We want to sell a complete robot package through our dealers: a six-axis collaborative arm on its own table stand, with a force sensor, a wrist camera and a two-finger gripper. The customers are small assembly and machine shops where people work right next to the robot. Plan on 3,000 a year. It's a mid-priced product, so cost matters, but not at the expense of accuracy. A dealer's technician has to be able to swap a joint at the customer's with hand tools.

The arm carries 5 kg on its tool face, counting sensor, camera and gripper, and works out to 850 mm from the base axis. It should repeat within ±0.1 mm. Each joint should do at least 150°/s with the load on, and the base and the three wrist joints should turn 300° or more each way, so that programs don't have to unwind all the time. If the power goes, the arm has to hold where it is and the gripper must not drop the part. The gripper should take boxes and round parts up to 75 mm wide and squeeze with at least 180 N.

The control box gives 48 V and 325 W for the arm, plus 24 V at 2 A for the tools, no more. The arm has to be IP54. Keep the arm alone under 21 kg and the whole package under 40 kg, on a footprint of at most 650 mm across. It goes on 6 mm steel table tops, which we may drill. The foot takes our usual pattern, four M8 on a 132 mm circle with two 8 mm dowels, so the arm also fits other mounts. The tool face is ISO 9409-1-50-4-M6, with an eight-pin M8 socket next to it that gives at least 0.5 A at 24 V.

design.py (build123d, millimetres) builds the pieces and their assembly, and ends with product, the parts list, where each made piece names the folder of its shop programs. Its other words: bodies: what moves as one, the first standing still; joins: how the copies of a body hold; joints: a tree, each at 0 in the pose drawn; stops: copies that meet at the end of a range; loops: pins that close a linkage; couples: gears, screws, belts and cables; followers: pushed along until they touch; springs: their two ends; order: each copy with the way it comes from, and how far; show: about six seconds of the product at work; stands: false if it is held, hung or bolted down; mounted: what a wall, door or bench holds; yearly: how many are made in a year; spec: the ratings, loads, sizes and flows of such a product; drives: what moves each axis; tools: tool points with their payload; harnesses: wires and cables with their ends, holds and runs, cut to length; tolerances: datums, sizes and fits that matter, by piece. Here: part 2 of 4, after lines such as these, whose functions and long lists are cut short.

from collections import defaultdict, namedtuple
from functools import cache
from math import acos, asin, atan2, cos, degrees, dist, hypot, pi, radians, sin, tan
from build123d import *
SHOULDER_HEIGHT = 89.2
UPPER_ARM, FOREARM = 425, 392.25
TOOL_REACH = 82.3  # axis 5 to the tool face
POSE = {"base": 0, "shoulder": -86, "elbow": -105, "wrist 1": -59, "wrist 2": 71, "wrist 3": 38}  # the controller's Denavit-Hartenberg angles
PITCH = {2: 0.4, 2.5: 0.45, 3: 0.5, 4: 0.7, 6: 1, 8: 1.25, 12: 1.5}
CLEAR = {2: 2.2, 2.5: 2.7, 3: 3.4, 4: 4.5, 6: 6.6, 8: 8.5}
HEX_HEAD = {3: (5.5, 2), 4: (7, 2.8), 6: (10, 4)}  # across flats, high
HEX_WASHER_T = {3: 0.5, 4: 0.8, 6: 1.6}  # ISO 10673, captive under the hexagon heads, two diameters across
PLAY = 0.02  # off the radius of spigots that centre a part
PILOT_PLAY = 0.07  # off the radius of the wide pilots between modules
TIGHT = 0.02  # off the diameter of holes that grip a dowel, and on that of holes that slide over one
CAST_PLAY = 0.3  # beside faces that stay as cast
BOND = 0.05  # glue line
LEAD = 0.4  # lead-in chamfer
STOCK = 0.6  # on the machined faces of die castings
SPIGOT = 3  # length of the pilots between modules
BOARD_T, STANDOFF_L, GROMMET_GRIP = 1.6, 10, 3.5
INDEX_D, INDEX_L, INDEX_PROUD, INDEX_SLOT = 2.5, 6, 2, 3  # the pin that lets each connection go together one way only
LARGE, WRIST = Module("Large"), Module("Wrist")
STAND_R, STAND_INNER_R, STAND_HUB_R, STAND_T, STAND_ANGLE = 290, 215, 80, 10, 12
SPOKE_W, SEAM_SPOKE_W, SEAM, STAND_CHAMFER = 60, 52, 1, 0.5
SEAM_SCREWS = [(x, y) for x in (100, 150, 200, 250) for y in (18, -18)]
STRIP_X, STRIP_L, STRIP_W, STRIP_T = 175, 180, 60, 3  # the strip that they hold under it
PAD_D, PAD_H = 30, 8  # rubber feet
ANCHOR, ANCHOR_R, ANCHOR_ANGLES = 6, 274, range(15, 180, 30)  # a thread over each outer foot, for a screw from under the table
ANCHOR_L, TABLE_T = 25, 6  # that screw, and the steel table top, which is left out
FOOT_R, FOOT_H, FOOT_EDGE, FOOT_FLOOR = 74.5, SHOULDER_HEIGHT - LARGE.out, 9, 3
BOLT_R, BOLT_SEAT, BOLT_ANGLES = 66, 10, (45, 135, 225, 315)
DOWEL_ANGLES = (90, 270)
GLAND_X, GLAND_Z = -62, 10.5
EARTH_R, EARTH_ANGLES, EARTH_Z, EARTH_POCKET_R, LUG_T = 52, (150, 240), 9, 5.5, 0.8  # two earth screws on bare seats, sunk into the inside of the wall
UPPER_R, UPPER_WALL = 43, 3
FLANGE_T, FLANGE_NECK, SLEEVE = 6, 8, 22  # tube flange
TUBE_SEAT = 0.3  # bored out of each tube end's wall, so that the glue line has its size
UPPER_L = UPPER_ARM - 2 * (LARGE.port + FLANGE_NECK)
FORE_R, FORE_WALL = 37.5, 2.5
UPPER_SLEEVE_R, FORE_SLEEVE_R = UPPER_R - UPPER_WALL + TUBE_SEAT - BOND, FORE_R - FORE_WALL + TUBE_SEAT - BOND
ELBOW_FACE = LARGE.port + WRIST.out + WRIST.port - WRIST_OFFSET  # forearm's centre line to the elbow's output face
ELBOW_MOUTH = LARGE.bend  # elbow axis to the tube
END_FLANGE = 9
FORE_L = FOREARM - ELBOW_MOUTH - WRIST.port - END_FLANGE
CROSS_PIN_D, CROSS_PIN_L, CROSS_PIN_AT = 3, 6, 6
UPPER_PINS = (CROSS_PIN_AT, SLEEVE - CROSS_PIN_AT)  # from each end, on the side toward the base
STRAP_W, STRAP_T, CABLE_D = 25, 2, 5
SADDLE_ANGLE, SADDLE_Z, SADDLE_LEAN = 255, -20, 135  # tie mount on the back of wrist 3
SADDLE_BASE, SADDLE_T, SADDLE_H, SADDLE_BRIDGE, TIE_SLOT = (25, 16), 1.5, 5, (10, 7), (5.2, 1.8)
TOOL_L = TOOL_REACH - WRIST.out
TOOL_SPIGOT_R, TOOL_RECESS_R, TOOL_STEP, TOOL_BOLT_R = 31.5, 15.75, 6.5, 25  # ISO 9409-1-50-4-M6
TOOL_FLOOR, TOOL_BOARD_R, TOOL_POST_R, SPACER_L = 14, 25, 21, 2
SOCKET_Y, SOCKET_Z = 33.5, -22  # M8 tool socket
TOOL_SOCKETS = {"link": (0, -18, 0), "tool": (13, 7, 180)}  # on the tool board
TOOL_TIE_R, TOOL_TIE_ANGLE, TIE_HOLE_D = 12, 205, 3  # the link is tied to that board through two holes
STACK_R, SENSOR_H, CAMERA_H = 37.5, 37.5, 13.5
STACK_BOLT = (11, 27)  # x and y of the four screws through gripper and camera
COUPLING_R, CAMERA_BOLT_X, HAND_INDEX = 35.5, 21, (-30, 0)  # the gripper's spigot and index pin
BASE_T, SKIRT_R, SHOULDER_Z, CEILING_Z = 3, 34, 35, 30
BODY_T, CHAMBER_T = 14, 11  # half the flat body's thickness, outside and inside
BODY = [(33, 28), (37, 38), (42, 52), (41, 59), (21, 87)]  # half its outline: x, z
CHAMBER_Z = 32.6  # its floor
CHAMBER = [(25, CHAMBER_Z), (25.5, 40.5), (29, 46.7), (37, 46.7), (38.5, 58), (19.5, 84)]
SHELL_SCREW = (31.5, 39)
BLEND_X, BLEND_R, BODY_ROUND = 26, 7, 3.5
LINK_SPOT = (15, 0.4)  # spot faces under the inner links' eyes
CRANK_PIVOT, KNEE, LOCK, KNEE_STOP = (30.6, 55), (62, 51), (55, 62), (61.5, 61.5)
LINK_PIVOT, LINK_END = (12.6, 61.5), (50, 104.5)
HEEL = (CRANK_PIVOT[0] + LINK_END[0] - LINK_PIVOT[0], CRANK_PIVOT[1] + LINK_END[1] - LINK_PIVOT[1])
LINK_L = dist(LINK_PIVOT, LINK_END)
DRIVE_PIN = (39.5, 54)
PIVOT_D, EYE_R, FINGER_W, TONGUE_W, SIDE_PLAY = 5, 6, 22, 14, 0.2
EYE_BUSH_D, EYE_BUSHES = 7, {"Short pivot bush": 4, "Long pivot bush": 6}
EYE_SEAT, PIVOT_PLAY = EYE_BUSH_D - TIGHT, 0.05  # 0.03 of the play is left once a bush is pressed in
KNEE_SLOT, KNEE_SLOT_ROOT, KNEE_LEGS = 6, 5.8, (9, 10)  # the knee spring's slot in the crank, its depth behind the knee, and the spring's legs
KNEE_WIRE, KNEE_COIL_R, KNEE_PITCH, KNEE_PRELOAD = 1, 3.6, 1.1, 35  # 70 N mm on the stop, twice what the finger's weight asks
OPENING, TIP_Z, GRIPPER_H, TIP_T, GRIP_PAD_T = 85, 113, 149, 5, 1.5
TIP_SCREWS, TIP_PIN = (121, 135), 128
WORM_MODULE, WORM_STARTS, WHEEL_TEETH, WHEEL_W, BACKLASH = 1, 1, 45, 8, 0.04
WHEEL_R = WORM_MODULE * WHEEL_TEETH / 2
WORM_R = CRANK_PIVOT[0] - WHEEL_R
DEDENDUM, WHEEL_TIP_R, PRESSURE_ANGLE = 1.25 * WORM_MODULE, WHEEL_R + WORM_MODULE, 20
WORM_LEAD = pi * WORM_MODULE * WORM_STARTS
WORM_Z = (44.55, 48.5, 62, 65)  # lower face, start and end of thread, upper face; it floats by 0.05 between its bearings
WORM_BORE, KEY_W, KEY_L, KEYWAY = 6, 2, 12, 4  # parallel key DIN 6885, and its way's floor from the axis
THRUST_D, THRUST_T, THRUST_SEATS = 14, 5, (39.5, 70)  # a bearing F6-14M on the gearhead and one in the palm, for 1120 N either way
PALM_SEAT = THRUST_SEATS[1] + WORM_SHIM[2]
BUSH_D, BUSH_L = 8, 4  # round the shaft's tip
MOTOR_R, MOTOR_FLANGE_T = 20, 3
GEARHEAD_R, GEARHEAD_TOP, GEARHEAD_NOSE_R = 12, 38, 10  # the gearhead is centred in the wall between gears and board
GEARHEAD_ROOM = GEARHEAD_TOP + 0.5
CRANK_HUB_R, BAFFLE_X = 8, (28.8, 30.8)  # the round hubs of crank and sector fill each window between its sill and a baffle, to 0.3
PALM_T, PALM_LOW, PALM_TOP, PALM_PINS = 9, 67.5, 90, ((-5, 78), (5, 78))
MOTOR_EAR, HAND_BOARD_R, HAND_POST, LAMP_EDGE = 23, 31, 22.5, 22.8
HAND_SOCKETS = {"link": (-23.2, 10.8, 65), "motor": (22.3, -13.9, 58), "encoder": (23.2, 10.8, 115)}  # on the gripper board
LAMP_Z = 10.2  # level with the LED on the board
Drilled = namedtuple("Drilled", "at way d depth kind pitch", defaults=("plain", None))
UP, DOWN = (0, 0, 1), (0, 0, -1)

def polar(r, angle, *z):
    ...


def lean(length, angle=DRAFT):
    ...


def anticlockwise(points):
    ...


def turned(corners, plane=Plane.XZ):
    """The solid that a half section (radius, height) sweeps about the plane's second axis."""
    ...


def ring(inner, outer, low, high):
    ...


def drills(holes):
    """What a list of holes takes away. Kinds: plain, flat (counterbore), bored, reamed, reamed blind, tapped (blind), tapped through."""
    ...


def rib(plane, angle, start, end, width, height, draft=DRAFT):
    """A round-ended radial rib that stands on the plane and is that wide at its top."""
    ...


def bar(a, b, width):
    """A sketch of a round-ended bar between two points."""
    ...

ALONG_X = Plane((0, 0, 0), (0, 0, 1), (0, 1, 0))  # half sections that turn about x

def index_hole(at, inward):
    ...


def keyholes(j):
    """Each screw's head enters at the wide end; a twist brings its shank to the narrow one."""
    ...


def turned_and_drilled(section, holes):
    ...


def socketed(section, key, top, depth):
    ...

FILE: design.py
def make_hex_screw(d, length):
    """With its captive washer, whose underside is the origin."""
    washer = HEX_WASHER_T[d]
    tip = washer - length
    with BuildPart() as screw:
        add(turned([(0, tip), (d / 2, tip, 0.12 * d), (d / 2, 0), (d, 0), (d, washer), (0, washer)]))
        with BuildSketch(Plane.XY.offset(washer)):
            RegularPolygon(HEX_HEAD[d][0] / 2, 6, major_radius=False)
        extrude(amount=HEX_HEAD[d][1])
    return screw.part


def make_dowel(d, length):
    return turned([(0, 0), (d / 2, 0, 0.1 * d), (d / 2, length, 0.1 * d), (0, length)])


def make_pull_dowel(d, length):
    """A screw in its outer end draws it out again."""
    return turned_and_drilled([(0, 0), (d / 2, 0, 0.1 * d), (d / 2, length, 0.1 * d), (0, length)], [Drilled((0, 0, length), DOWN, 3, 5, "tapped")])


def make_standoff():
    with BuildPart() as standoff:
        with BuildSketch():
            RegularPolygon(2, 6, major_radius=False)
        extrude(amount=STANDOFF_L)
        add(turned([(0, -8), (1.25, -8, 0.3), (1.25, 0), (0, 0)]))
        add(turned(ring(0, 1.25, STANDOFF_L - 6, STANDOFF_L)), mode=Mode.SUBTRACT)
    return standoff.part


def make_spacer():
    return turned(ring(CLEAR[2.5] / 2, 2.5, 0, SPACER_L))


def make_rubber_foot():
    return turned([(CLEAR[ANCHOR] / 2, -PAD_H), (PAD_D / 2 - 1.6, -PAD_H), (PAD_D / 2, 0), (CLEAR[ANCHOR] / 2, 0)])


def make_gland():
    with BuildPart() as gland:
        add(turned([(0, -8), (6, -8), (6, 5.5), (7.5, 5.5), (7.5, 17), (6, 22), (0, 22)]))
        for z, high in ((0, 3.5), (7, 9)):
            with BuildSketch(Plane.XY.offset(z)):
                RegularPolygon(7.55, 6, major_radius=False)
            extrude(amount=high)
        Hole(3.35)
    return gland.part


# ================================================================ stand and foot
def stand_holes():
    return [Drilled(polar(BOLT_R, a, STAND_T), DOWN, 8, STAND_T, "tapped through") for a in BOLT_ANGLES[:2]] + [
        Drilled(polar(ANCHOR_R, a, STAND_T), DOWN, ANCHOR, STAND_T, "tapped through") for a in ANCHOR_ANGLES] + [
        Drilled((side * x, y, STAND_T), DOWN, 4, STAND_T, "tapped through") for side in (1, -1) for x, y in SEAM_SCREWS if y > 0] + [
        Drilled(polar(BOLT_R, DOWEL_ANGLES[0], STAND_T), DOWN, 8 - TIGHT, STAND_T, "reamed")]


def stand_outline():
    with BuildSketch() as window:
        Circle(STAND_INNER_R)
        with Locations((SPOKE_W / 2, SEAM_SPOKE_W)):
            Rectangle(STAND_R, STAND_R, align=Align.MIN, mode=Mode.INTERSECT)
        Circle(STAND_HUB_R, mode=Mode.SUBTRACT)
        fillet(window.vertices(), 5)
        mirror(about=Plane.YZ)
    with BuildSketch() as outline:
        Circle(STAND_R)
        with Locations((0, SEAM / 2)):
            Rectangle(3 * STAND_R, 2 * STAND_R, align=(Align.CENTER, Align.MIN), mode=Mode.INTERSECT)
        fillet(outline.vertices(), 3)
        add(window.sketch, mode=Mode.SUBTRACT)
    return outline.sketch


def make_stand_half():
    with BuildPart() as half:
        extrude(stand_outline(), STAND_T, dir=UP)
        chamfer(half.faces().sort_by(Axis.Z)[0].edges(), STAND_CHAMFER)
        add(drills(stand_holes()), mode=Mode.SUBTRACT)
        chamfer(half.faces().sort_by(Axis.Z)[-1].edges(), STAND_CHAMFER)
    return half.part


def seam_strip_outline():
    with BuildSketch() as outline:
        with Locations((STRIP_X, 0)):
            RectangleRounded(STRIP_L, STRIP_W, 5)
        with Locations(SEAM_SCREWS):
            Circle(CLEAR[4] / 2, mode=Mode.SUBTRACT)
    return outline.sketch


def make_seam_strip():
    with BuildPart() as strip:
        extrude(seam_strip_outline(), STRIP_T)
    return strip.part


FOOT = [(0, 0), (FOOT_R, 0, 0.5), (FOOT_R, FOOT_EDGE), (LARGE.r + 3, FOOT_H - 6), (LARGE.r, FOOT_H - 2), (LARGE.r, FOOT_H, 0.3),
        (LARGE.pilot_r, FOOT_H, LEAD), (LARGE.pilot_r, FOOT_FLOOR), (0, FOOT_FLOOR)]
BOLT_POCKET_R = 16
BOLT_POCKET_X = BOLT_R - 7 + BOLT_POCKET_R


def gland_flat():
    with BuildSketch() as flat:
        with Locations((GLAND_X - 10, 0)):
            RectangleRounded(20, 30, 4.5)
    return flat.sketch


def earth_pocket(angle):
    return bar(polar(EARTH_R - 8, angle), polar(EARTH_R, angle), 2 * EARTH_POCKET_R)


def foot_holes():
    return [Drilled(polar(LARGE.join_r, a + 15, FOOT_H), DOWN, 4, 9, "tapped") for a in LARGE.join_angles] + [
        Drilled(polar(BOLT_R, a, BOLT_SEAT), DOWN, CLEAR[8], BOLT_SEAT) for a in BOLT_ANGLES] + [
        Drilled(polar(BOLT_R, a, 0), UP, 8.1, 8, "flat") for a in DOWEL_ANGLES] + [
        Drilled((GLAND_X, 0, GLAND_Z), (1, 0, 0), 12, 15, "tapped through", PITCH[12]), index_hole(polar(LARGE.join_r, LARGE.index_angle + 15, FOOT_H), DOWN),
        *(Drilled(polar(EARTH_R, a, EARTH_Z), DOWN, 4, EARTH_Z, "tapped through") for a in EARTH_ANGLES)]


def make_foot():
    with BuildPart() as foot:
        add(turned(FOOT))
        with BuildSketch(Plane.XY.offset(BOLT_SEAT)):
            with Locations([polar(BOLT_POCKET_X, a) for a in BOLT_ANGLES]):
                Circle(BOLT_POCKET_R)
        extrude(amount=FOOT_H, mode=Mode.SUBTRACT)
        with BuildSketch(Plane.XY.offset(EARTH_Z)):
            add([earth_pocket(a) for a in EARTH_ANGLES])
        extrude(amount=FOOT_H, mode=Mode.SUBTRACT)
        extrude(gland_flat(), FOOT_H, mode=Mode.SUBTRACT)
        add(drills(foot_holes()), mode=Mode.SUBTRACT)
    return foot.part


# ================================================================ upper arm, elbow, forearm
def tube_section(r, wall, length):
    seat, deep = r - wall + TUBE_SEAT, SLEEVE + 1
    return [(seat, 0, LEAD), (r, 0, 0.2), (r, length, 0.2), (seat, length, LEAD), (seat, length - deep), (r - wall, length - deep - 0.5), (r - wall, deep + 0.5), (seat, deep)]


def upper_tube_holes():
    """Two cross pins at each end set the elbow's axis parallel to the shoulder's, and back up the glue"""
    return [Drilled((-UPPER_R, 0, z), (1, 0, 0), CROSS_PIN_D - TIGHT, UPPER_WALL + 1, "reamed") for end in UPPER_PINS for z in (end, UPPER_L - end)]


def make_upper_tube():
    return turned_and_drilled(tube_section(UPPER_R, UPPER_WALL, UPPER_L), upper_tube_holes())


TUBE_FLANGE = [(UPPER_R - 6, -SPIGOT, 1), (LARGE.pilot_r - PILOT_PLAY, -SPIGOT, 0.6), (LARGE.pilot_r - PILOT_PLAY, 0), (LARGE.r, 0, 0.3), (LARGE.r, FLANGE_T, 1),
               (UPPER_R + 2, FLANGE_T), (UPPER_R, FLANGE_NECK), (UPPER_SLEEVE_R, FLANGE_NECK),
               (UPPER_SLEEVE_R, FLANGE_NECK + SLEEVE, 0.8), (UPPER_R - 6, FLANGE_NECK + SLEEVE, 0.5)]
FLANGE_SEAT = 3.5


def tube_flange_holes():
    screws = [Drilled(polar(LARGE.join_r, a, FLANGE_T), DOWN, d, depth, kind) for a in LARGE.port_angles
              for d, depth, kind in ((CLEAR[4], FLANGE_T, "plain"), (8, FLANGE_T - FLANGE_SEAT, "flat"))]
    return screws + [Drilled(polar(LARGE.join_r, LARGE.index_angle, 0), UP, INDEX_D + 0.1, INDEX_PROUD + 0.5, "flat")] + [
        Drilled((-UPPER_SLEEVE_R, 0, FLANGE_NECK + z), (1, 0, 0), CROSS_PIN_D + BOND, 4) for z in UPPER_PINS]


def make_tube_flange():
    return turned_and_drilled(TUBE_FLANGE, tube_flange_holes())


ELBOW_ROWS = [(0, 119), (22.5, 112.5), (45, 98), (67.5, 82), (90, 76)]  # angle round the bend, diameter
ELBOW_ROOM = [(-31, 26, 24, 13), (-23.5, 24, 38, 26), (-12, 16, 47.5, 37.5), (2, 10, 53.5, 46), (20, 3, 55.5, 52), (40, 0, 56.6, 56.2)]  # z, centre x, half length, half width


@cache
def elbow_skin():
    """A reducing bend from the elbow's output face to the forearm tube, with its spigot."""
    spigot = FORE_SLEEVE_R + 0.45
    with BuildPart() as skin:
        for angle, d in ELBOW_ROWS:
            out, down = polar(d / 2 + 2.5, angle)
            with BuildSketch(Plane((ELBOW_MOUTH - out, 0, WRIST.bend - down), (0, 1, 0), (sin(radians(angle)), 0, -cos(radians(angle))))):
                Circle(d / 2)
        loft()
        with BuildSketch(Plane((0, 0, WRIST.bend), (0, 1, 0), UP)):
            Circle(LARGE.r)
        extrude(amount=ELBOW_FACE + STOCK - WRIST.bend)
        add(turned(ring(0, WRIST.r - 0.5, ELBOW_MOUTH, ELBOW_MOUTH + STOCK), ALONG_X))
        add(turned(ring(0, spigot, ELBOW_MOUTH, ELBOW_MOUTH + SLEEVE + STOCK), ALONG_X))
    return skin.part


@cache
def elbow_rooms():
    """The cored rooms: one open toward the elbow joint, with a rib behind each screw, and one toward the tube."""
    top, far, bore = ELBOW_FACE + 30, ELBOW_MOUTH + SLEEVE + 30, FORE_R - FORE_WALL - 2.6
    with BuildPart() as room:
        for z, x, half_l, half_w in ELBOW_ROOM:
            with BuildSketch(Plane.XY.offset(z)):
                with Locations((x, 0)):
                    Ellipse(half_l, half_w)
        with BuildSketch(Plane.XY.offset(top)):
            Ellipse(half_l + lean(top - z, 1.5), half_w + lean(top - z, 1.5))
        loft(ruled=True)
        add(turned([(0, -z), (half_w - 0.3 - lean(2 * z), -z), (half_w - 0.3 + lean(top - z), top), (0, top)]), mode=Mode.INTERSECT)
        for angle in (*LARGE.join_angles, LARGE.index_angle):
            add(rib(Plane.XY.offset(-z), angle, LARGE.pilot_r - 0.3 + LARGE.rib / 2, LARGE.r + 4, LARGE.rib, ELBOW_FACE + STOCK + z - 0.2, 0.8), mode=Mode.SUBTRACT)
    return room.part, turned([(0, 30), (bore - lean(ELBOW_MOUTH - 30), 30, 3), (bore + lean(far - ELBOW_MOUTH), far), (0, far)], ALONG_X)


def elbow_holes():
    return [Drilled(polar(LARGE.join_r, a, ELBOW_FACE), DOWN, 4, 9, "tapped") for a in LARGE.join_angles] + [
        index_hole(polar(LARGE.join_r, LARGE.index_angle, ELBOW_FACE), DOWN),
        Drilled((ELBOW_MOUTH + CROSS_PIN_AT, 0, -FORE_SLEEVE_R - BOND), UP, CROSS_PIN_D + 2 * BOND, 5)]


def make_elbow_adapter():
    end, spigot = ELBOW_MOUTH + SLEEVE, FORE_SLEEVE_R
    with BuildPart() as adapter:
        add(elbow_skin())
        for room in elbow_rooms():
            add(room, mode=Mode.SUBTRACT)
        add(turned([(0, ELBOW_FACE - SPIGOT - 0.5), (LARGE.pilot_r, ELBOW_FACE - SPIGOT - 0.5), (LARGE.pilot_r, ELBOW_FACE),
                    (LARGE.r + 1, ELBOW_FACE), (LARGE.r + 1, ELBOW_FACE + 2), (0, ELBOW_FACE + 2)]), mode=Mode.SUBTRACT)
        add(turned([(0, end), (spigot, end, 0.8), (spigot, ELBOW_MOUTH), (WRIST.r - 0.2, ELBOW_MOUTH), (WRIST.r - 0.2, end + 2), (0, end + 2)], ALONG_X), mode=Mode.SUBTRACT)
        add(drills(elbow_holes()), mode=Mode.SUBTRACT)
    return adapter.part


def forearm_tube_holes():
    return [Drilled((side * FORE_R, 0, z), (-side, 0, 0), CROSS_PIN_D - TIGHT, FORE_WALL + 1, "reamed") for side, z in ((1, CROSS_PIN_AT), (-1, FORE_L - CROSS_PIN_AT))]


def make_forearm_tube():
    return turned_and_drilled(tube_section(FORE_R, FORE_WALL, FORE_L), forearm_tube_holes())


def forearm_flange_section():
    """Lip, neck and spanner's slot like a wrist joint's output end, with z = 0 at its face."""
    j, sleeve, end = WRIST, FORE_SLEEVE_R, END_FLANGE + SLEEVE
    slot, web = j.front + j.out, END_FLANGE + 3
    return [(21, -SPIGOT, 0.8), (j.pilot_r - PILOT_PLAY, -SPIGOT, 0.6), (j.pilot_r - PILOT_PLAY, 0), (j.r, 0, 0.3), (j.r, j.lip), (j.neck_r, j.lip),
            (j.neck_r, slot), (j.r, slot), (j.r, END_FLANGE, 0.5), (sleeve, END_FLANGE),
            (sleeve, end, 0.8), (sleeve - 2.5, end, 0.5), (sleeve - 2.5, web), (21, web, 0.8)]


def forearm_flange_holes():
    return [Drilled((-FORE_SLEEVE_R - BOND, 0, END_FLANGE + CROSS_PIN_AT), (1, 0, 0), CROSS_PIN_D + 2 * BOND, 4)]


def make_forearm_flange():
    with BuildPart() as flange:
        add(turned_and_drilled(forearm_flange_section(), forearm_flange_holes()))
        extrude(keyholes(WRIST), WRIST.lip, mode=Mode.SUBTRACT)
    return flange.part


def make_strap(r):
    """Drawn tight round the tube and over the two cables that lie on it at +x."""
    with BuildPart() as strap:
        with BuildSketch(Plane.XY.offset(-STRAP_W / 2)):
            for grow, mode in ((STRAP_T, Mode.ADD), (0, Mode.SUBTRACT)):
                crest, half = r + CABLE_D + grow, CABLE_D + grow / 4
                leave = degrees(atan2(half, crest) + acos((r + grow) / hypot(crest, half))) - 1
                Circle(r + grow, mode=mode)
                Polygon((0, 0), polar(r + grow, -leave), (crest, -half), (crest, half), polar(r + grow, leave), align=None, mode=mode)
        extrude(amount=STRAP_W)
    return strap.part


def make_tie_mount():
    """Hollowed to the wrist's barrel, whose axis is z; the cables lie on its bridge at +x."""
    seat = Plane((0, 0, 0), (0, *polar(1, SADDLE_LEAN - 90)), (1, 0, 0))
    with BuildPart() as mount:
        with BuildSketch(seat):
            RectangleRounded(*SADDLE_BASE, 3)
        extrude(amount=WRIST.r + SADDLE_H)
        Cylinder(WRIST.r + SADDLE_T, 2 * WRIST.r, mode=Mode.INTERSECT)
        with BuildSketch(seat):
            RectangleRounded(*SADDLE_BRIDGE, 1.5)
        extrude(amount=WRIST.r + SADDLE_H)
        with BuildSketch(seat.offset(WRIST.r + SADDLE_T + 0.2)):
            Rectangle(TIE_SLOT[0], SADDLE_BASE[1])
        extrude(amount=TIE_SLOT[1], mode=Mode.SUBTRACT)
        Cylinder(WRIST.r, 2 * WRIST.r, mode=Mode.SUBTRACT)
    return mount.part


# ================================================================ tool flange
TOOL_FLANGE = [(0, -TOOL_STEP), (TOOL_RECESS_R, -TOOL_STEP), (TOOL_RECESS_R, 0, 0.5), (TOOL_SPIGOT_R - PLAY, 0, 0.8), (TOOL_SPIGOT_R - PLAY, -TOOL_STEP),
               (WRIST.r, -TOOL_STEP, 2), (WRIST.r, -TOOL_L, 0.3), (WRIST.pilot_r, -TOOL_L, LEAD), (WRIST.pilot_r, -TOOL_FLOOR), (0, -TOOL_FLOOR)]
SOCKET_POCKET = (18, 14, 3.5)


def tool_flange_holes():
    return [Drilled(polar(TOOL_BOLT_R, a, 0), DOWN, 6, 8.6, "tapped") for a in BOLT_ANGLES] + [
        Drilled(polar(WRIST.join_r, a, -TOOL_L), UP, 3, 7, "tapped") for a in WRIST.join_angles] + [
        Drilled((x, 0, -TOOL_FLOOR), UP, 2.5, 5, "tapped") for x in (TOOL_POST_R, -TOOL_POST_R)] + [
        Drilled((0, TOOL_BOLT_R, 0), DOWN, 6, TOOL_STEP, "reamed blind"), Drilled((0, SOCKET_Y, SOCKET_Z), (0, -1, 0), 8, 7, "tapped through", 0.5),
        index_hole(polar(WRIST.join_r, 180 - WRIST.index_angle, -TOOL_L), UP), Drilled((*TOOL_SOCKETS["link"][:2], -TOOL_FLOOR), UP, 14, 1.5, "flat")]  # the last: under the link socket's pins


def make_tool_flange():
    with BuildPart() as flange:
        add(turned_and_drilled(TOOL_FLANGE, tool_flange_holes()))
        with BuildSketch(Plane((0, SOCKET_Y, SOCKET_Z), (1, 0, 0), (0, 1, 0))):
            RectangleRounded(*SOCKET_POCKET)
        extrude(amount=10, mode=Mode.SUBTRACT)
    return flange.part


def make_round_board(r, post, low, high):
    with BuildPart() as board:
        with BuildSketch():
            Circle(r)
            with Locations((0, (low + high) / 2)):
                Rectangle(3 * r, high - low, mode=Mode.INTERSECT)
            with Locations((post, 0), (-post, 0)):
                Circle(CLEAR[2.5] / 2, mode=Mode.SUBTRACT)
        extrude(amount=BOARD_T)
    return board.part


def make_tool_board():
    with BuildPart() as board:
        add(make_round_board(TOOL_BOARD_R, TOOL_POST_R, -TOOL_BOARD_R - 1, 20))
        with Locations([polar(TOOL_TIE_R, TOOL_TIE_ANGLE + side * 14) for side in (1, -1)]):
            Hole(TIE_HOLE_D / 2)
    return board.part


def make_tool_socket():
    return turned([(0, -6), (4, -6, 0.4), (4, 0), (5, 0), (5, 2), (4, 2), (4, 3), (4.8, 3), (4.8, 9, 1.5), (0, 9)])


# ================================================================ force sensor and camera, bought
STACK_SPOTS = [(x * STACK_BOLT[0], y * STACK_BOLT[1]) for y in (1, -1) for x in (1, -1)]
SENSOR_LEAD, CAMERA_LEAD = (Plane((33, 0, z), (0, 1, 0), (cos(radians(30)), 0, -sin(radians(30)))) for z in (11, 9))  # roots of their bend guards
GUARD_R, GUARD_L = 3, 42
SENSOR_SEAT, CAMERA_SEAT = 5, 6
CAMERA_SPOTS = [(CAMERA_BOLT_X, 0), (-CAMERA_BOLT_X, 0)]


def sensor_threads():
    return [Drilled((*spot, SENSOR_H), DOWN, 4, 12, "tapped") for spot in STACK_SPOTS + CAMERA_SPOTS]


def make_force_sensor():
    """Both faces have the pilot and the dowel of ISO 9409-1-50-4-M6."""
    with BuildPart() as sensor:
        add(turned([(0, -4), (TOOL_RECESS_R - PLAY, -4, 0.5), (TOOL_RECESS_R - PLAY, 0), (STACK_R, 0, 1), (STACK_R, 24), (STACK_R - 1.5, 24),
                    (STACK_R - 1.5, 26), (STACK_R, 26), (STACK_R, SENSOR_H, 0.5), (TOOL_RECESS_R, SENSOR_H, 0.5), (TOOL_RECESS_R, SENSOR_H - 4.5), (0, SENSOR_H - 4.5)]))
        for k in range(8):  # button heads round its rim
            add(socketed([(0, -1), (3, -1), (3, 1.2, 0.9), (0, 1.2)], 2, 1.2, 1).moved(Plane(polar(STACK_R, 22.5 + 45 * k, 6), z_dir=polar(1, 22.5 + 45 * k, 0)).location))
        with BuildSketch(Plane((0, STACK_R, 18), (1, 0, 0), (0, 1, 0))):  # window of its status lamp
            RectangleRounded(7, 7, 1)
        extrude(amount=-0.8, mode=Mode.SUBTRACT)
        add(Solid.make_cylinder(GUARD_R, GUARD_L, SENSOR_LEAD), mode=Mode.SUBTRACT)
        add(drills(sensor_threads() + [Drilled((0, TOOL_BOLT_R, 0), UP, 6 + TIGHT, 7), Drilled((0, TOOL_BOLT_R, SENSOR_H), DOWN, 6, 6)]), mode=Mode.SUBTRACT)
        with Locations([polar(TOOL_BOLT_R, a, SENSOR_H) for a in BOLT_ANGLES]):
            CounterBoreHole(CLEAR[6] / 2, 5.3, SENSOR_H - SENSOR_SEAT)
    return sensor.part


def make_bend_guard():
    return turned([(0, 0), (GUARD_R + 0.04, 0, 0.3), (GUARD_R + 0.04, GUARD_L, 0.5), (0, GUARD_L)])


def make_camera():
    """A pilot toward the sensor; toward the gripper a centring rim and a hole for its index pin."""
    with BuildPart() as camera:
        with BuildSketch():
            Circle(STACK_R)
            with Locations((0, -30)):
                RectangleRounded(46, 40, 9)
        extrude(amount=CAMERA_H)
        chamfer(camera.edges().group_by(Axis.Z)[0], 0.5)
        add(turned([(0, -4), (TOOL_RECESS_R - PLAY, -4, 0.5), (TOOL_RECESS_R - PLAY, 0), (0, 0)]))
        rim = CAMERA_H + BASE_T - 0.4
        add(turned([(COUPLING_R, CAMERA_H), (STACK_R, CAMERA_H), (STACK_R, rim), (COUPLING_R, rim, LEAD)]))
        with Locations([(*spot, CAMERA_H) for spot in CAMERA_SPOTS]):
            CounterBoreHole(CLEAR[4] / 2, 4, CAMERA_H - CAMERA_SEAT)
        with BuildSketch(Plane.XY.offset(CAMERA_H)):  # hood of the lens and its two lamps
            with Locations((0, -44.2)):
                RectangleRounded(36, 11, 5)
        extrude(amount=9, taper=5)
        with Locations([(x, -44.2, CAMERA_H + 9) for x in (-11, 0, 11)]):
            Hole(3, 1)
        add(Solid.make_cylinder(GUARD_R, GUARD_L, CAMERA_LEAD), mode=Mode.SUBTRACT)
        add(drills([Drilled((*spot, 0), UP, CLEAR[4], CAMERA_H) for spot in STACK_SPOTS]
                   + [Drilled((0, TOOL_BOLT_R, 0), UP, 6 + TIGHT, 7), Drilled((*HAND_INDEX, CAMERA_H), DOWN, 3 + 2 * TIGHT, 6)]), mode=Mode.SUBTRACT)
    return camera.part


# ================================================================ gripper
SHELL_PLANE = Plane((0, 0, 0), (-1, 0, 0), (0, 1, 0))  # sketches in x and z that grow toward +y
BOLT_HEAD_Z, SHELL_HEAD_Y, PIN_END_Y = 32, 9.5, 12.2
COLUMN_W, COLUMN_Z, RECESS_R = 7.2, BASE_T + 2, SKIRT_R + CAST_PLAY
BASE_SCREW, BASE_LUG, BASE_SEAT = (19.4, 25.7), (5, 11), 2.7  # x and y of the base's own fasteners; width and height of their lugs; the heads' seats
BASE_DOWEL, *BASE_SCREWS = [(x * BASE_SCREW[0], y * BASE_SCREW[1]) for y in (-1, 1) for x in (-1, 1)]
MOTOR_SEAT_W, LEAD_HOLE, CONTACT_D, CONTACT_T = 12, (0, -24), 12, 4
CONTACT_RIM_D, CONTACT_SEAT, CONTACT_KEY_D = 14, 2, 4  # the contact block's rim, its stop in the base, and the nose that keys it
STUB_FLOOR = 6.5  # the stop of the inner links' pivots in the shells


def both_sides(half):
    return anticlockwise(half + [(-x, z) for x, z in half[::-1]])


def shell_blend():
    """The cove between the flat body and the top of the skirt."""
    with BuildPart() as blend:
        with BuildSketch(SHELL_PLANE.offset(BODY_T - 1)):
            with Locations((0, SHOULDER_Z - 1)):
                Rectangle(2 * BLEND_X, BLEND_R + 1, align=(Align.CENTER, Align.MIN))
        extrude(amount=BLEND_R + 1, taper=3)
        with Locations((0, BODY_T + BLEND_R - 0.1, SHOULDER_Z + BLEND_R - 0.8)):
            Cylinder(BLEND_R, 2 * STACK_R, rotation=(0, 90, 0), mode=Mode.SUBTRACT)
    return blend.part

@cache
def shell_skin():
    low = BASE_T - STOCK
    with BuildPart() as skin:
        with BuildSketch(Plane.XZ) as section:
            Polygon((0, low - 2), (STACK_R, low - 2), (STACK_R, SHOULDER_Z - 1), (0, SHOULDER_Z + 1), align=None)
            fillet(section.vertices().group_by(Axis.X)[-1].sort_by(Axis.Y)[-1], 4.5)
        revolve(axis=Axis.Z, revolution_arc=180)
        split(bisect_by=Plane((0, STACK_R, low), z_dir=(0, -sin(radians(1.5)), cos(radians(1.5)))), keep=Keep.TOP)
        with BuildSketch(SHELL_PLANE) as outline:
            Polygon(*both_sides(BODY), align=None)
            fillet([v for v in outline.vertices() if v.Y > SHOULDER_Z], 8)
        body = extrude(amount=BODY_T, taper=2, mode=Mode.PRIVATE)
        add(body.fillet(BODY_ROUND, body.faces().sort_by(Axis.Y)[-1].edges().filter_by(lambda edge: edge.center().Z > BODY[0][1] + 2)))
        add(shell_blend())
    return skin.part


def baffles():
    """They hang from the roof of the gear chamber down to the cranks' hubs, as cast"""
    near, far = BAFFLE_X
    with BuildPart() as solid:
        with BuildSketch(SHELL_PLANE):
            with Locations([(side * (near + far) / 2, CRANK_PIVOT[1] + CRANK_HUB_R - 0.2) for side in (1, -1)]):
                Rectangle(far - near, 10, align=(Align.CENTER, Align.MIN))
        extrude(amount=CHAMBER_T + 0.5, taper=-2)
    return solid.part


@cache
def shell_room():
    inside = SHELL_PLANE.offset(-1)
    with BuildPart() as room:
        with BuildSketch():
            Circle(SKIRT_R)
        extrude(amount=CEILING_Z + 2)
        split(bisect_by=Plane((0, 0, CEILING_Z - 0.3), z_dir=(0, sin(radians(2)), cos(radians(2)))), keep=Keep.BOTTOM)
        split(bisect_by=inside, keep=Keep.TOP)
        with BuildSketch(inside) as chamber:
            Polygon(*both_sides(CHAMBER), align=None)
            fillet(chamber.vertices(), 2)
        extrude(amount=CHAMBER_T + 1, taper=3)
        with BuildSketch(inside):  # windows of the cranks
            with Locations((41, 58.5), (-41, 58.5)):
                RectangleRounded(22, 24, 2)
        extrude(amount=TONGUE_W / 2 + 1.6, taper=3)
        with BuildSketch(inside):  # seat of the palm
            with Locations((0, 88)):
                Rectangle(31.4, 14)
        extrude(amount=PALM_T + 1.6, taper=3)
        with BuildSketch(Plane.XY.offset(CEILING_Z - 2)):  # way of the gearhead
            Circle(CHAMBER_T - 0.5)
        extrude(amount=CHAMBER_Z - CEILING_Z + 3)
        split(bisect_by=inside, keep=Keep.TOP)
        add(baffles(), mode=Mode.SUBTRACT)
        for spots, r, face in (([CRANK_PIVOT], CRANK_HUB_R + 1, TONGUE_W / 2 + 0.5), ([CRANK_PIVOT], CRANK_HUB_R - 1, TONGUE_W / 2 - 0.2),
                               ([LINK_PIVOT], 4.5, WHEEL_W / 2 + 1), (PALM_PINS[1:], 4, PALM_T + CAST_PLAY)):
            for x, z in spots:
                for side in (1, -1):
                    add(Solid.make_cone(r, r + lean(8, 3), 8, Plane((side * x, face, z), z_dir=(0, 1, 0))), mode=Mode.SUBTRACT)
    return room.part


def shell_columns():
    """They stand between the base and the heads of the long screws; a lug beside each takes a screw or the dowel of the base"""
    root = SKIRT_R - 0.5
    with BuildPart() as columns:
        with BuildSketch(Plane.XZ.offset(-root)):
            with Locations([(side * STACK_BOLT[0], BASE_T + STOCK) for side in (1, -1)]):
                Rectangle(COLUMN_W, CEILING_Z - BASE_T, align=(Align.CENTER, Align.MIN))
            with Locations([(side * BASE_SCREW[0], BASE_T + STOCK) for side in (1, -1)]):
                Rectangle(*BASE_LUG, align=(Align.CENTER, Align.MIN))
        extrude(amount=root - STACK_BOLT[1] + COLUMN_W / 2, taper=1.5)
        Cylinder(STACK_R - 1, 2 * SHOULDER_Z, mode=Mode.INTERSECT)
    return columns.part


def shell_holes(front):
    out, inward, holes = (0, 1, 0), (0, -1, 0), [Drilled((0, MOTOR_EAR, CEILING_Z), UP, 3, 6, "tapped through")]
    fit = TIGHT if front else -TIGHT  # the dowels stay in the back shell, and the front one lifts off them
    for side in (1, -1):
        x, z = side * SHELL_SCREW[0], SHELL_SCREW[1]
        holes += [Drilled((side * CRANK_PIVOT[0], 7, CRANK_PIVOT[1]), out, PIVOT_D + fit, PIN_END_Y - 7, "reamed blind"),
                  Drilled((side * PALM_PINS[1][0], 9, PALM_PINS[1][1]), out, 4 + fit, PIN_END_Y - 9, "reamed blind"),
                  Drilled((side * LINK_PIVOT[0], BODY_T, LINK_PIVOT[1]), inward, PIVOT_D - TIGHT, BODY_T - STUB_FLOOR, "reamed blind"),
                  Drilled((side * LINK_PIVOT[0], BODY_T, LINK_PIVOT[1]), inward, *LINK_SPOT, "flat"),
                  Drilled((side * STACK_BOLT[0], STACK_BOLT[1], COLUMN_Z), UP, CLEAR[4], SHOULDER_Z - COLUMN_Z),
                  Drilled((side * STACK_BOLT[0], STACK_BOLT[1], SHOULDER_Z), DOWN, 8, SHOULDER_Z - BOLT_HEAD_Z, "flat"),
                  Drilled((x, 0, z), out, CLEAR[4], BODY_T) if front else Drilled((x, 0, z), out, 4, 8, "tapped")]
        lug = (side * BASE_SCREW[0], BASE_SCREW[1], COLUMN_Z)
        holes.append(Drilled(lug, UP, 2.5, 6.5, "tapped") if front or side < 0 else Drilled(lug, UP, INDEX_D + 0.1, INDEX_PROUD + 0.5, "reamed blind"))
        if front:
            holes.append(Drilled((x, BODY_T, z), inward, 7.5, BODY_T - SHELL_HEAD_Y, "flat"))
    return holes + [Drilled((0, STACK_R, LAMP_Z), inward, 3 + 2 * BOND, 4)] * front


def make_gripper_shell(front):
    with BuildPart() as shell:
        add(shell_skin())
        add(shell_room(), mode=Mode.SUBTRACT)
        add(shell_columns())
        split(bisect_by=Plane.XY.offset(BASE_T), keep=Keep.TOP)
        add(turned(ring(0, RECESS_R, 0, COLUMN_Z)), mode=Mode.SUBTRACT)
        with BuildSketch(Plane.XY.offset(CEILING_Z)):  # seat of the motor's flange
            add(bar((0, -5), (0, MOTOR_EAR), MOTOR_SEAT_W))
        extrude(amount=-3, mode=Mode.SUBTRACT)
        add(turned(ring(0, GEARHEAD_R + PLAY, CEILING_Z - 2, GEARHEAD_ROOM)), mode=Mode.SUBTRACT)
        with BuildSketch(SHELL_PLANE):  # seats of the cranks' hubs
            with Locations([(side * CRANK_PIVOT[0], CRANK_PIVOT[1]) for side in (1, -1)]):
                Circle(CRANK_HUB_R + CAST_PLAY)
        extrude(amount=TONGUE_W / 2 + SIDE_PLAY, mode=Mode.SUBTRACT)
        add(drills(shell_holes(front)), mode=Mode.SUBTRACT)
    return shell.part


GRIPPER_BASE = [(0, 0), (COUPLING_R - PLAY, 0, LEAD), (COUPLING_R - PLAY, BASE_T - 0.1),
                (RECESS_R - PILOT_PLAY, BASE_T - 0.1), (RECESS_R - PILOT_PLAY, COLUMN_Z, 0.6), (0, COLUMN_Z)]


def gripper_base_holes():
    top, key = COLUMN_Z, (LEAD_HOLE[0], LEAD_HOLE[1] + CONTACT_RIM_D / 2)
    under_pins = [Drilled((-x, -y, top), DOWN, 12, 1.5, "flat") for x, y, _ in (HAND_SOCKETS["motor"], HAND_SOCKETS["link"])]
    contacts = [Drilled((*LEAD_HOLE, top), DOWN, CONTACT_D, top), *(Drilled((*spot, 0), UP, d, CONTACT_SEAT, "flat") for spot, d in ((LEAD_HOLE, CONTACT_RIM_D), (key, CONTACT_KEY_D)))]
    screws = [Drilled((*spot, 0), UP, d, depth, kind) for spot in BASE_SCREWS for d, depth, kind in ((CLEAR[2.5], top, "plain"), (5, BASE_SEAT, "flat"))]
    return [*(Drilled((*spot, top), DOWN, CLEAR[4], top) for spot in STACK_SPOTS), *contacts, *under_pins, *screws,
            *(Drilled((*spot, top), DOWN, d - TIGHT, top, "reamed") for spot, d in ((HAND_INDEX, 3), (BASE_DOWEL, INDEX_D))),
            *(Drilled((x, 0, top), DOWN, 2.5, top, "tapped through") for x in (HAND_POST, -HAND_POST))]


def make_gripper_base():
    return turned_and_drilled(GRIPPER_BASE, gripper_base_holes())


def make_gripper_board():
    return make_round_board(HAND_BOARD_R, HAND_POST, -LAMP_EDGE, 18)


def make_contact_block():
    """Four sprung pins, drawn pressed in by 1 mm on the pads of the camera's coupling; they push its rim onto its stop."""
    body, rim = CONTACT_D / 2 - BOND, CONTACT_RIM_D / 2 - BOND
    with BuildPart() as block:
        add(turned([(0, 0.5), (rim, 0.5), (rim, CONTACT_SEAT), (body, CONTACT_SEAT), (body, CONTACT_T, 0.3), (0, CONTACT_T)]))
        with BuildSketch(Plane.XY.offset(0.5)):
            with Locations((0, CONTACT_RIM_D / 2)):
                Circle(CONTACT_KEY_D / 2 - BOND)
        extrude(amount=CONTACT_SEAT - 0.5)
        with BuildSketch():
            with GridLocations(2.54, 2.54, 2, 2):
                Circle(0.5)
        extrude(amount=1)
    return block.part


def make_light_pipe():
    end = LAMP_EDGE + 1 - STACK_R
    return turned([(0, end), (1.5, end, 0.3), (1.5, 0), (2.2, 0), (2.2, 1.2, 0.8), (0, 1.2)])


def palm_outline():
    """A shallow vee in its top centres round work."""
    with BuildSketch() as outline:
        Polygon(*both_sides([(9.5, PALM_LOW), (9.5, 83), (15, 83), (15, PALM_TOP)]), align=None)
        fillet([v for v in outline.vertices() if abs(v.X) < 10 and v.Y > 80], 4.2)
        fillet(outline.vertices().group_by(Axis.Y)[-1], 1.5)
        Polygon((0, PALM_TOP - 2), (12, PALM_TOP + 1), (-12, PALM_TOP + 1), align=None, mode=Mode.SUBTRACT)
        fillet(inside_corners(outline.sketch_local), 8)
    return outline.sketch


def palm_holes():
    seat = PALM_SEAT - PALM_LOW
    return pin_holes([(spot, 4 + TIGHT) for spot in PALM_PINS], PALM_T) + [
        Drilled((0, PALM_LOW, 0), (0, 1, 0), d, depth, kind) for d, depth, kind in ((BUSH_D - TIGHT, seat + BUSH_L + 0.2, "reamed blind"), (THRUST_D + 0.1, seat, "bored"))]


def make_palm():
    return finger_piece(palm_outline(), 2 * PALM_T, palm_holes())


def make_thrust_race():
    """The shaft's washer with balls and cage."""
    bore, r = WORM_BORE / 2, THRUST_D / 2
    return turned([(bore, 0, 0.2), (r - 0.1, 0, 0.2), (r - 0.1, 1.2), (r - 0.5, 1.2), (r - 0.5, THRUST_T - 1.2), (bore + 0.3, THRUST_T - 1.2), (bore + 0.3, 1.2), (bore, 1.2)])


def make_thrust_seat():
    """The housing's washer."""
    bore, r = WORM_BORE / 2 + 0.1, THRUST_D / 2
    return turned([(bore, THRUST_T - 1.2), (r, THRUST_T - 1.2), (r, THRUST_T, 0.2), (bore, THRUST_T, 0.2)])


def make_worm_bush():
    return turned([(WORM_BORE / 2 + 0.01, 0, 0.3), (BUSH_D / 2, 0), (BUSH_D / 2, BUSH_L, 0.3), (WORM_BORE / 2 + 0.01, BUSH_L)])


def make_gearmotor():
    """The lower thrust bearing sits in the gearhead's nose, so the opening thrust goes through case and flange."""
    seat, recess = THRUST_SEATS[0], THRUST_D / 2 + 0.05
    with BuildPart() as motor:
        add(turned([(0, 13), (MOTOR_R, 13, 0.5), (MOTOR_R, CEILING_Z - 2), (GEARHEAD_R, CEILING_Z - 2), (GEARHEAD_R, GEARHEAD_TOP, 0.5),
                    (GEARHEAD_NOSE_R, GEARHEAD_TOP), (GEARHEAD_NOSE_R, seat + 1, 0.5), (recess, seat + 1, 0.3), (recess, seat), (3.03, seat), (3.03, 32), (0, 32)]))
        with BuildSketch(Plane.XY.offset(CEILING_Z)):
            add(bar((0, -MOTOR_EAR), (0, MOTOR_EAR), MOTOR_SEAT_W - 1))
            with Locations((0, -MOTOR_EAR), (0, MOTOR_EAR)):
                Circle(CLEAR[3] / 2, mode=Mode.SUBTRACT)
        extrude(amount=-MOTOR_FLANGE_T)
    return motor.part


KEY_AT = Plane((WORM_BORE / 2 - 1.2, 0, CRANK_PIVOT[1]), UP, (1, 0, 0)).location


def make_key(width=KEY_W):
    with BuildPart() as key:
        with BuildSketch():
            SlotOverall(KEY_L, width)
        extrude(amount=KEY_W)
    return key.part


def make_gearmotor_shaft():
    r, tip = WORM_BORE / 2 - 0.01, PALM_SEAT + BUSH_L
    with BuildPart() as shaft:
        add(turned([(0, 32), (r, 32), (r, tip, LEAD), (0, tip)]))
        add(make_key(KEY_W - TIGHT).moved(KEY_AT), mode=Mode.SUBTRACT)
    return shaft.part


def worm_section(stock=0):
    """stock: left in the bore and on both faces, to be ground off after hardening."""
    low, start, end, high = WORM_Z
    tip, bore, hub = WORM_R + WORM_MODULE, WORM_BORE / 2 - stock, 6.5
    return [(bore, low - stock), (hub, low - stock, LEAD + stock), (hub, start), (tip, start, 1.2), (tip, end, 1.2), (hub, end), (hub, high + stock, LEAD + stock), (bore, high + stock)]


def worm_gap(r):
    """Half the width of the worm's groove at a radius."""
    return (pi * WORM_MODULE / 2 + BACKLASH) / 2 + lean(r - WORM_R, PRESSURE_ANGLE)


def make_worm():
    root, over = WORM_R - DEDENDUM, WORM_R + WORM_MODULE + 0.2
    with BuildPart() as groove:
        with BuildLine():
            Helix(WORM_LEAD, WORM_LEAD, WORM_R)
        with BuildSketch(Plane.XZ):
            Polygon((root, -worm_gap(root)), (over, -worm_gap(over)), (over, worm_gap(over)), (root, worm_gap(root)), align=None)
        sweep(is_frenet=True)
    with BuildPart() as worm:
        add(turned(worm_section()))
        with Locations((0, 0, CRANK_PIVOT[1])):
            Box(KEYWAY, KEY_W + TIGHT, 30, align=(Align.MIN, Align.CENTER, Align.CENTER), mode=Mode.SUBTRACT)
        for k in range(-3, 3):
            add(groove.part.moved(Pos(0, 0, CRANK_PIVOT[1] + (k + 0.25) * WORM_LEAD) * Rot(0, 0, 90)), mode=Mode.SUBTRACT)
    return worm.part


SECTOR_TEETH = range(-7, 2)  # counted from the tooth that is in mesh when the fingers are open
SECTORS = {"Worm sector": 0, "Left worm sector": 0.5}  # in teeth: a single thread lies half a pitch further on its far side
WHEEL_HELIX = degrees(atan2(WORM_LEAD, 2 * pi * WORM_R))


def from_pivot(point, pivot=CRANK_PIVOT):
    return (point[0] - pivot[0], point[1] - pivot[1])


def sector_gaps(phase):
    """The angles of the tooth gaps, from the worm's side."""
    return [(k + phase + 0.5) * 360 / WHEEL_TEETH for k in range(SECTOR_TEETH[0] - 1, SECTOR_TEETH[-1] + 1)]


def sector_outline(phase):
    first, *_, last = (180 + angle for angle in sector_gaps(phase))
    with BuildSketch() as outline:
        with BuildLine():
            Polyline(polar(WHEEL_TIP_R, last), (0, 0), polar(WHEEL_TIP_R, first))
            CenterArc((0, 0), WHEEL_TIP_R, first, last - first)
        make_face()
        Circle(CRANK_HUB_R)
        add(bar((0, 0), from_pivot(DRIVE_PIN), 10))
        fillet(inside_corners(outline.sketch_local), 3.2)
    return outline.sketch


def pin_holes(spots, half):
    return [Drilled((x, y, half), DOWN, d, 2 * half, "reamed") for (x, y), d in spots]


def sector_holes():
    return pin_holes([((0, 0), EYE_SEAT), (from_pivot(DRIVE_PIN), 4 - TIGHT)], WHEEL_W / 2)


def wheel_flank(side):
    """Root, pitch point and tip of one involute flank of the gap that faces the worm."""
    def involute(r):
        angle = acos(WHEEL_R * cos(radians(PRESSURE_ANGLE)) / r)
        return degrees(tan(angle) - angle)

    half_gap = 90 / WHEEL_TEETH + degrees(BACKLASH / 2 / WHEEL_R) - involute(WHEEL_R)
    return [polar(r, 180 + side * (half_gap + involute(r))) for r in (WHEEL_R - DEDENDUM, WHEEL_R, WHEEL_TIP_R + 0.2)]


def make_worm_sector(phase):
    """Its teeth lean at the worm's lead angle. The hob feeds across the face, so they have no throat"""
    left, right = wheel_flank(1), wheel_flank(-1)
    with BuildPart() as gap:
        for z in (-WHEEL_W / 2 - 0.2, WHEEL_W / 2 + 0.2):
            with BuildSketch(Plane.XY.offset(z).rotated((0, 0, degrees(lean(z, WHEEL_HELIX) / WHEEL_R)))):
                with BuildLine():
                    ThreePointArc(*left)
                    Line(left[-1], right[-1])
                    ThreePointArc(*right[::-1])
                    Line(right[0], left[0])
                make_face()
        loft()
    with BuildPart() as sector:
        extrude(sector_outline(phase), WHEEL_W / 2, both=True)
        for angle in sector_gaps(phase):
            add(gap.part.rotate(Axis.Z, angle), mode=Mode.SUBTRACT)
        add(drills(sector_holes()), mode=Mode.SUBTRACT)
    return sector.part


def finger_piece(outline, width, holes, forks=()):
    """A link cut to its outline; each fork (x from, x to, width) is a slot across its pins."""
    with BuildPart() as piece:
        extrude(outline, width / 2, both=True)
        for start, end, gap in forks:
            with Locations(((start + end) / 2, 0, 0)):
                Box(abs(end - start), 60, gap, mode=Mode.SUBTRACT)
        add(drills(holes), mode=Mode.SUBTRACT)
    return piece.part


def inside_corners(sketch):
    face = sketch.face()
    return [v for v in sketch.vertices() if sum(face.is_inside((v.X + dx, v.Y + dy, 0)) for dx, dy in (polar(0.05, 10 * k + 3) for k in range(36))) > 19]


def make_pivot_bush(length):
    bore, r = (PIVOT_D + PIVOT_PLAY) / 2, EYE_BUSH_D / 2
    return turned([(bore, -length, 0.2), (r, -length, LEAD), (r, 0, LEAD), (bore, 0, 0.2)])


def crank_outline():
    with BuildSketch() as outline:
        Circle(CRANK_HUB_R)
        add(bar((0, 0), from_pivot(KNEE), 11))
        add(bar(from_pivot((LOCK[0], KNEE[1] + 1)), from_pivot(LOCK), 8))
        fillet(inside_corners(outline.sketch_local), 3.2)
    return outline.sketch


SLOT_ROOT_X = from_pivot(KNEE)[0] - KNEE_SLOT_ROOT
CRANK_FORKS = [(15, -10, WHEEL_W + 0.1), (SLOT_ROOT_X, 45, KNEE_SLOT)]
# The spring's first leg lies in the crank, and its second behind the stop pin; the opening knee winds it tighter.
KNEE_LEG_ANGLE = degrees(atan2(*from_pivot(KNEE_STOP, KNEE)[::-1]) - asin((KNEE_COIL_R + (PIVOT_D + KNEE_WIRE) / 2) / dist(KNEE, KNEE_STOP)))
KNEE_WINDING = 4 * 360 - KNEE_LEG_ANGLE
KNEE_COIL_W = KNEE_PITCH * KNEE_WINDING / 360


def make_knee_spring():
    top = KNEE_COIL_W / 2
    coil = Edge.make_helix(KNEE_PITCH, KNEE_COIL_W, KNEE_COIL_R).moved(Plane((0, 0, top), (0, 1, 0), DOWN).location)
    with BuildPart() as spring:
        with BuildLine():
            first = Line(coil @ 0 - (KNEE_LEGS[0], 0, 0), coil @ 0)
            add(coil)
            Line(coil @ 1, coil @ 1 + polar(KNEE_LEGS[1], KNEE_LEG_ANGLE, 0))
        with BuildSketch(Plane(first @ 0, z_dir=first % 0)):
            Circle(KNEE_WIRE / 2)
        sweep()
    return spring.part


def crank_holes():
    """The hole in its lug stays empty: a screw through it and the outer link's ears locks the finger parallel."""
    knee, half = from_pivot(KNEE), TONGUE_W / 2
    return pin_holes([((0, 0), EYE_SEAT), (from_pivot(DRIVE_PIN), 4 - TIGHT), (knee, EYE_SEAT)], half) + [
        Drilled((*from_pivot(LOCK), half), DOWN, CLEAR[3], TONGUE_W), Drilled((SLOT_ROOT_X, knee[1] + KNEE_COIL_R, KNEE_COIL_W / 2), (-1, 0, 0), 1.3, 4)]


def make_crank():
    return finger_piece(crank_outline(), TONGUE_W, crank_holes(), CRANK_FORKS)


OUTER_L, OUTER_ANGLE = dist(KNEE, HEEL), degrees(atan2(HEEL[1] - KNEE[1], HEEL[0] - KNEE[0]))
OUTER_LOCK, OUTER_STOP = (polar(dist(KNEE, spot), degrees(atan2(*from_pivot(spot, KNEE)[::-1])) - OUTER_ANGLE) for spot in (LOCK, KNEE_STOP))
OUTER_FORKS = [(16, -10, TONGUE_W + 2 * SIDE_PLAY), (OUTER_L - 8, OUTER_L + 10, TONGUE_W + 2 * SIDE_PLAY)]


def outer_link_outline():
    with BuildSketch() as outline:
        add(bar((0, 0), (OUTER_L, 0), 2 * EYE_R))
        with Locations(OUTER_LOCK):
            Circle(4)
        fillet(inside_corners(outline.sketch_local), 6.2)
    return outline.sketch


def outer_link_holes():
    return pin_holes([((0, 0), PIVOT_D - TIGHT), ((OUTER_L, 0), PIVOT_D - TIGHT), (OUTER_STOP, PIVOT_D - TIGHT)], FINGER_W / 2) + [
        Drilled((*OUTER_LOCK, FINGER_W / 2), DOWN, CLEAR[3], FINGER_W)]


def make_outer_link():
    """The spring holds its stop pin on the crank's lug, and the pads stay parallel. Work that meets the inner link or the root of the pad opens the knee, and the tip curls round it."""
    return finger_piece(outer_link_outline(), FINGER_W, outer_link_holes(), OUTER_FORKS)


INNER_W, INNER_STEPS = 39, ((13, 35), (37, 27))  # its width at the pivot; where it has narrowed, and to what
INNER_HOLES = (18, 27)  # for a pad
INNER_FORKS = [(30.5, -10, 2 * (BODY_T + CAST_PLAY)), (LINK_L - 11, LINK_L + 10, TONGUE_W + 2 * SIDE_PLAY)]


def inner_link_outline():
    return bar((0, 0), (LINK_L, 0), 2 * EYE_R)


def inner_link_holes():
    return pin_holes([((0, 0), EYE_SEAT), ((LINK_L, 0), PIVOT_D - TIGHT)], INNER_W / 2) + [
        Drilled((x, 0, side * INNER_STEPS[0][1] / 2), (0, 0, -side), 2.5, 3.5) for x in INNER_HOLES for side in (1, -1)]


def make_inner_link():
    with BuildPart() as link:
        add(finger_piece(inner_link_outline(), INNER_W, inner_link_holes(), INNER_FORKS))
        for x, width in INNER_STEPS:
            with BuildSketch(Plane.XZ):
                Polygon((x - (INNER_W - width) / 2, INNER_W / 2), (x, width / 2), (LINK_L + 10, width / 2), (LINK_L + 10, INNER_W / 2), align=None)
                mirror(about=Plane.XZ)
            extrude(amount=10, both=True, mode=Mode.SUBTRACT)
    return link.part


TIP_BACK = OPENING / 2 + GRIP_PAD_T + TIP_T - LINK_END[0]  # the fingertip's seat, from the phalanx's pivot
POST_T = 7


def phalanx_outline():
    back, top = TIP_BACK + POST_T, 38
    with BuildSketch() as outline:
        add(bar((0, 0), from_pivot(HEEL, LINK_END), 2 * EYE_R))
        Polygon((TIP_BACK, 0), (back, 0), (back, top - 3), (back - 2, top), (TIP_BACK, top), align=None)
        fillet(inside_corners(outline.sketch_local), 2.1)
    return outline.sketch


def phalanx_holes():
    return pin_holes([((0, 0), EYE_SEAT), (from_pivot(HEEL, LINK_END), EYE_SEAT)], TONGUE_W / 2) + [
        Drilled((TIP_BACK + POST_T, TIP_PIN - LINK_END[1], 0), (-1, 0, 0), 3.05, POST_T)] + [
        Drilled((TIP_BACK + POST_T, z - LINK_END[1], 0), (-1, 0, 0), d, depth, kind) for z in TIP_SCREWS for d, depth, kind in ((CLEAR[3], POST_T, "plain"), (6, 3.5, "flat"))]


def make_phalanx():
    return finger_piece(phalanx_outline(), TONGUE_W, phalanx_holes())


def tip_outline():
    with BuildSketch() as outline:
        Rectangle(GRIPPER_H - TIP_Z, FINGER_W, align=(Align.MIN, Align.CENTER))
        fillet(outline.vertices().group_by(Axis.X)[-1], 4)
        fillet(outline.vertices().group_by(Axis.X)[0], 1)
    return outline.sketch


def fingertip_holes():
    return [Drilled((z - TIP_Z, 0, TIP_T), DOWN, 3, TIP_T, "tapped through") for z in TIP_SCREWS] + [Drilled((TIP_PIN - TIP_Z, 0, TIP_T), DOWN, 3 - TIGHT, TIP_T, "reamed")]


def make_fingertip():
    with BuildPart() as tip:
        extrude(tip_outline(), TIP_T)
        add(drills(fingertip_holes()), mode=Mode.SUBTRACT)
    return tip.part


def make_grip_pad():
    with BuildPart() as pad:
        extrude(tip_outline(), GRIP_PAD_T)
    return pad.part


# ================================================================ where the axes lie
def frame(origin, x, z):
    return Plane(origin, x, z).location


def point(place, *xyz):
    return [round(v, 4) for v in (place * Pos(*xyz)).position]


def over_table(*spots):
    return [point(TABLE_AT, *spot) for spot in spots]


def way(place, *xyz):
    return [round(v, 7) for v in ((place * Pos(*xyz)).position - place.position).normalized()]


FLIP = Rot(180, 0, 0)
WRIST_STEP = (0, 0, -WRIST.out - WRIST.port)
TABLE_AT = Pos(0, 0, HEX_HEAD[ANCHOR][1] + HEX_WASHER_T[ANCHOR] + TABLE_T)  # its top; the anchor screws' heads hang below it
STAND_AT = TABLE_AT * Pos(0, 0, PAD_H) * Rot(0, 0, STAND_ANGLE)
FOOT_AT = STAND_AT * Pos(0, 0, STAND_T)
# J: a joint's housing; OUT: its output flange
OUT1 = FOOT_AT * Pos(0, 0, SHOULDER_HEIGHT) * Rot(0, 0, 15)
J1 = Pos(OUT1.position) * Rot(0, 0, POSE["base"] - 90)
OUT2 = J1 * frame((LARGE.port + LARGE.out, 0, 0), UP, (1, 0, 0))
J2 = OUT2 * Rot(0, 0, 90 + POSE["shoulder"])
J3 = J2 * Pos(UPPER_ARM, 0, 0) * Rot(0, 0, 180)
OUT3 = J3 * Rot(0, 0, 180 + POSE["elbow"])
ELBOW_AT = OUT3 * Pos(0, 0, -LARGE.out - ELBOW_FACE)
J4 = ELBOW_AT * frame((FOREARM, 0, 0), (-1, 0, 0), DOWN)
OUT4 = J4 * Rot(0, 0, -90 - POSE["wrist 1"])
J5 = OUT4 * frame(WRIST_STEP, UP, (1, 0, 0))
OUT5 = J5 * Rot(0, 0, -POSE["wrist 2"])
J6 = OUT5 * frame(WRIST_STEP, UP, (1, 0, 0))
OUT6 = J6 * Rot(0, 0, 90 - POSE["wrist 3"])
TOOL_AT = OUT6 * frame((0, 0, -TOOL_REACH), (-1, 0, 0), DOWN)
CAMERA_AT = TOOL_AT * Pos(0, 0, SENSOR_H)
HAND_AT = CAMERA_AT * Pos(0, 0, CAMERA_H)
FORE_END = ELBOW_AT * frame((FOREARM - WRIST.port, 0, 0), DOWN, (-1, 0, 0))

Joint = namedtuple("Joint", "name size at out housing output sense")  # sense: the controller's direction, along the joint's z
AXES = [Joint("base", LARGE, J1, OUT1, "shoulder link", "stand", 1), Joint("shoulder", LARGE, J2, OUT2, "upper arm", "shoulder link", 1),
        Joint("elbow", LARGE, J3, OUT3, "upper arm", "forearm", 1), Joint("wrist 1", WRIST, J4, OUT4, "forearm", "wrist 1 link", -1),
        Joint("wrist 2", WRIST, J5, OUT5, "wrist 1 link", "wrist 2 link", -1), Joint("wrist 3", WRIST, J6, OUT6, "wrist 2 link", "tool", -1)]
LINKS = ["stand", "shoulder link", "upper arm", "forearm", "wrist 1 link", "wrist 2 link", "tool"]

# ================================================================ copies, joins and order of assembly
PLACES, BODIES = defaultdict(list), defaultdict(list, {link: [] for link in LINKS})
JOINS, JOINTS, COUPLES, DRIVES, STOPS, SPRINGS, LOOPS, FOLLOWERS, ORDER = ([] for _ in range(9))


def copy(piece, body, place, *joins):
    """Adds a copy to a body, with its joins (other copy, how), and gives its name."""
    PLACES[piece].append(place)
    name = f"{piece}-{len(PLACES[piece])}"
    BODIES[body].append(name)
    JOINS.extend([name, other, how] for other, how in joins)
    return name


def put(names, place=None, side=UP, travel=60, **more):
    step = {"put": [names] if isinstance(names, str) else names, **more}
    return step if place is None else {**step, "from": way(place, *side), "travel": travel}


def group(name, steps, *how, **more):
    return [{"group": name, "steps": steps}, put("@" + name, *how, **more)]


def bayonet(j, place, sign):
    return {"at": point(place, 0, 0, 0), "axis": way(place, *UP), "angle": sign * j.twist}


def index_pin(body, out, holder):
    return put(copy(f"Dowel {INDEX_D}x{INDEX_L}", body, out * Pos(0, 0, INDEX_PROUD - INDEX_L), (holder, "press")), out, UP, 10)


def keyhole_screws(j, body, out, holder):
    """They are started a turn loose. After the twist an open spanner tightens them through the ring gap, to 3 or 1.3 N m;
    the joint is turned by hand to bring those under its port into the open."""
    spots = [out * Rot(0, 0, a) * Pos(j.join_r, 0, j.lip - j.out) * Rot(0, 0, 30) for a in j.join_angles]
    return [index_pin(body, out * Pos(polar(j.join_r, j.index_angle, -j.out)), holder), put([copy(f"Hex screw M{j.screw}x{j.join_l}", body, spot) for spot in spots], out, UP, 15)]


def cross_pins(body, tube, at, holes):
    return [put(copy(f"Dowel {CROSS_PIN_D}x{CROSS_PIN_L}", body, at * frame(hole.at, UP, hole.way), (tube, "press")), at, (hole.at[0], 0, 0), 10) for hole in holes]


def flange_screws(port):
    """Each comes in from the side, and then along the tube into its hole."""
    return [put(copy("Screw M4x10", "upper arm", port * Pos(polar(LARGE.join_r, a, FLANGE_SEAT))),
                path=[[length * v for v in way(port, *side)] for length, side in ((120, UP), (80, polar(1, a, 0)))]) for a in LARGE.port_angles]
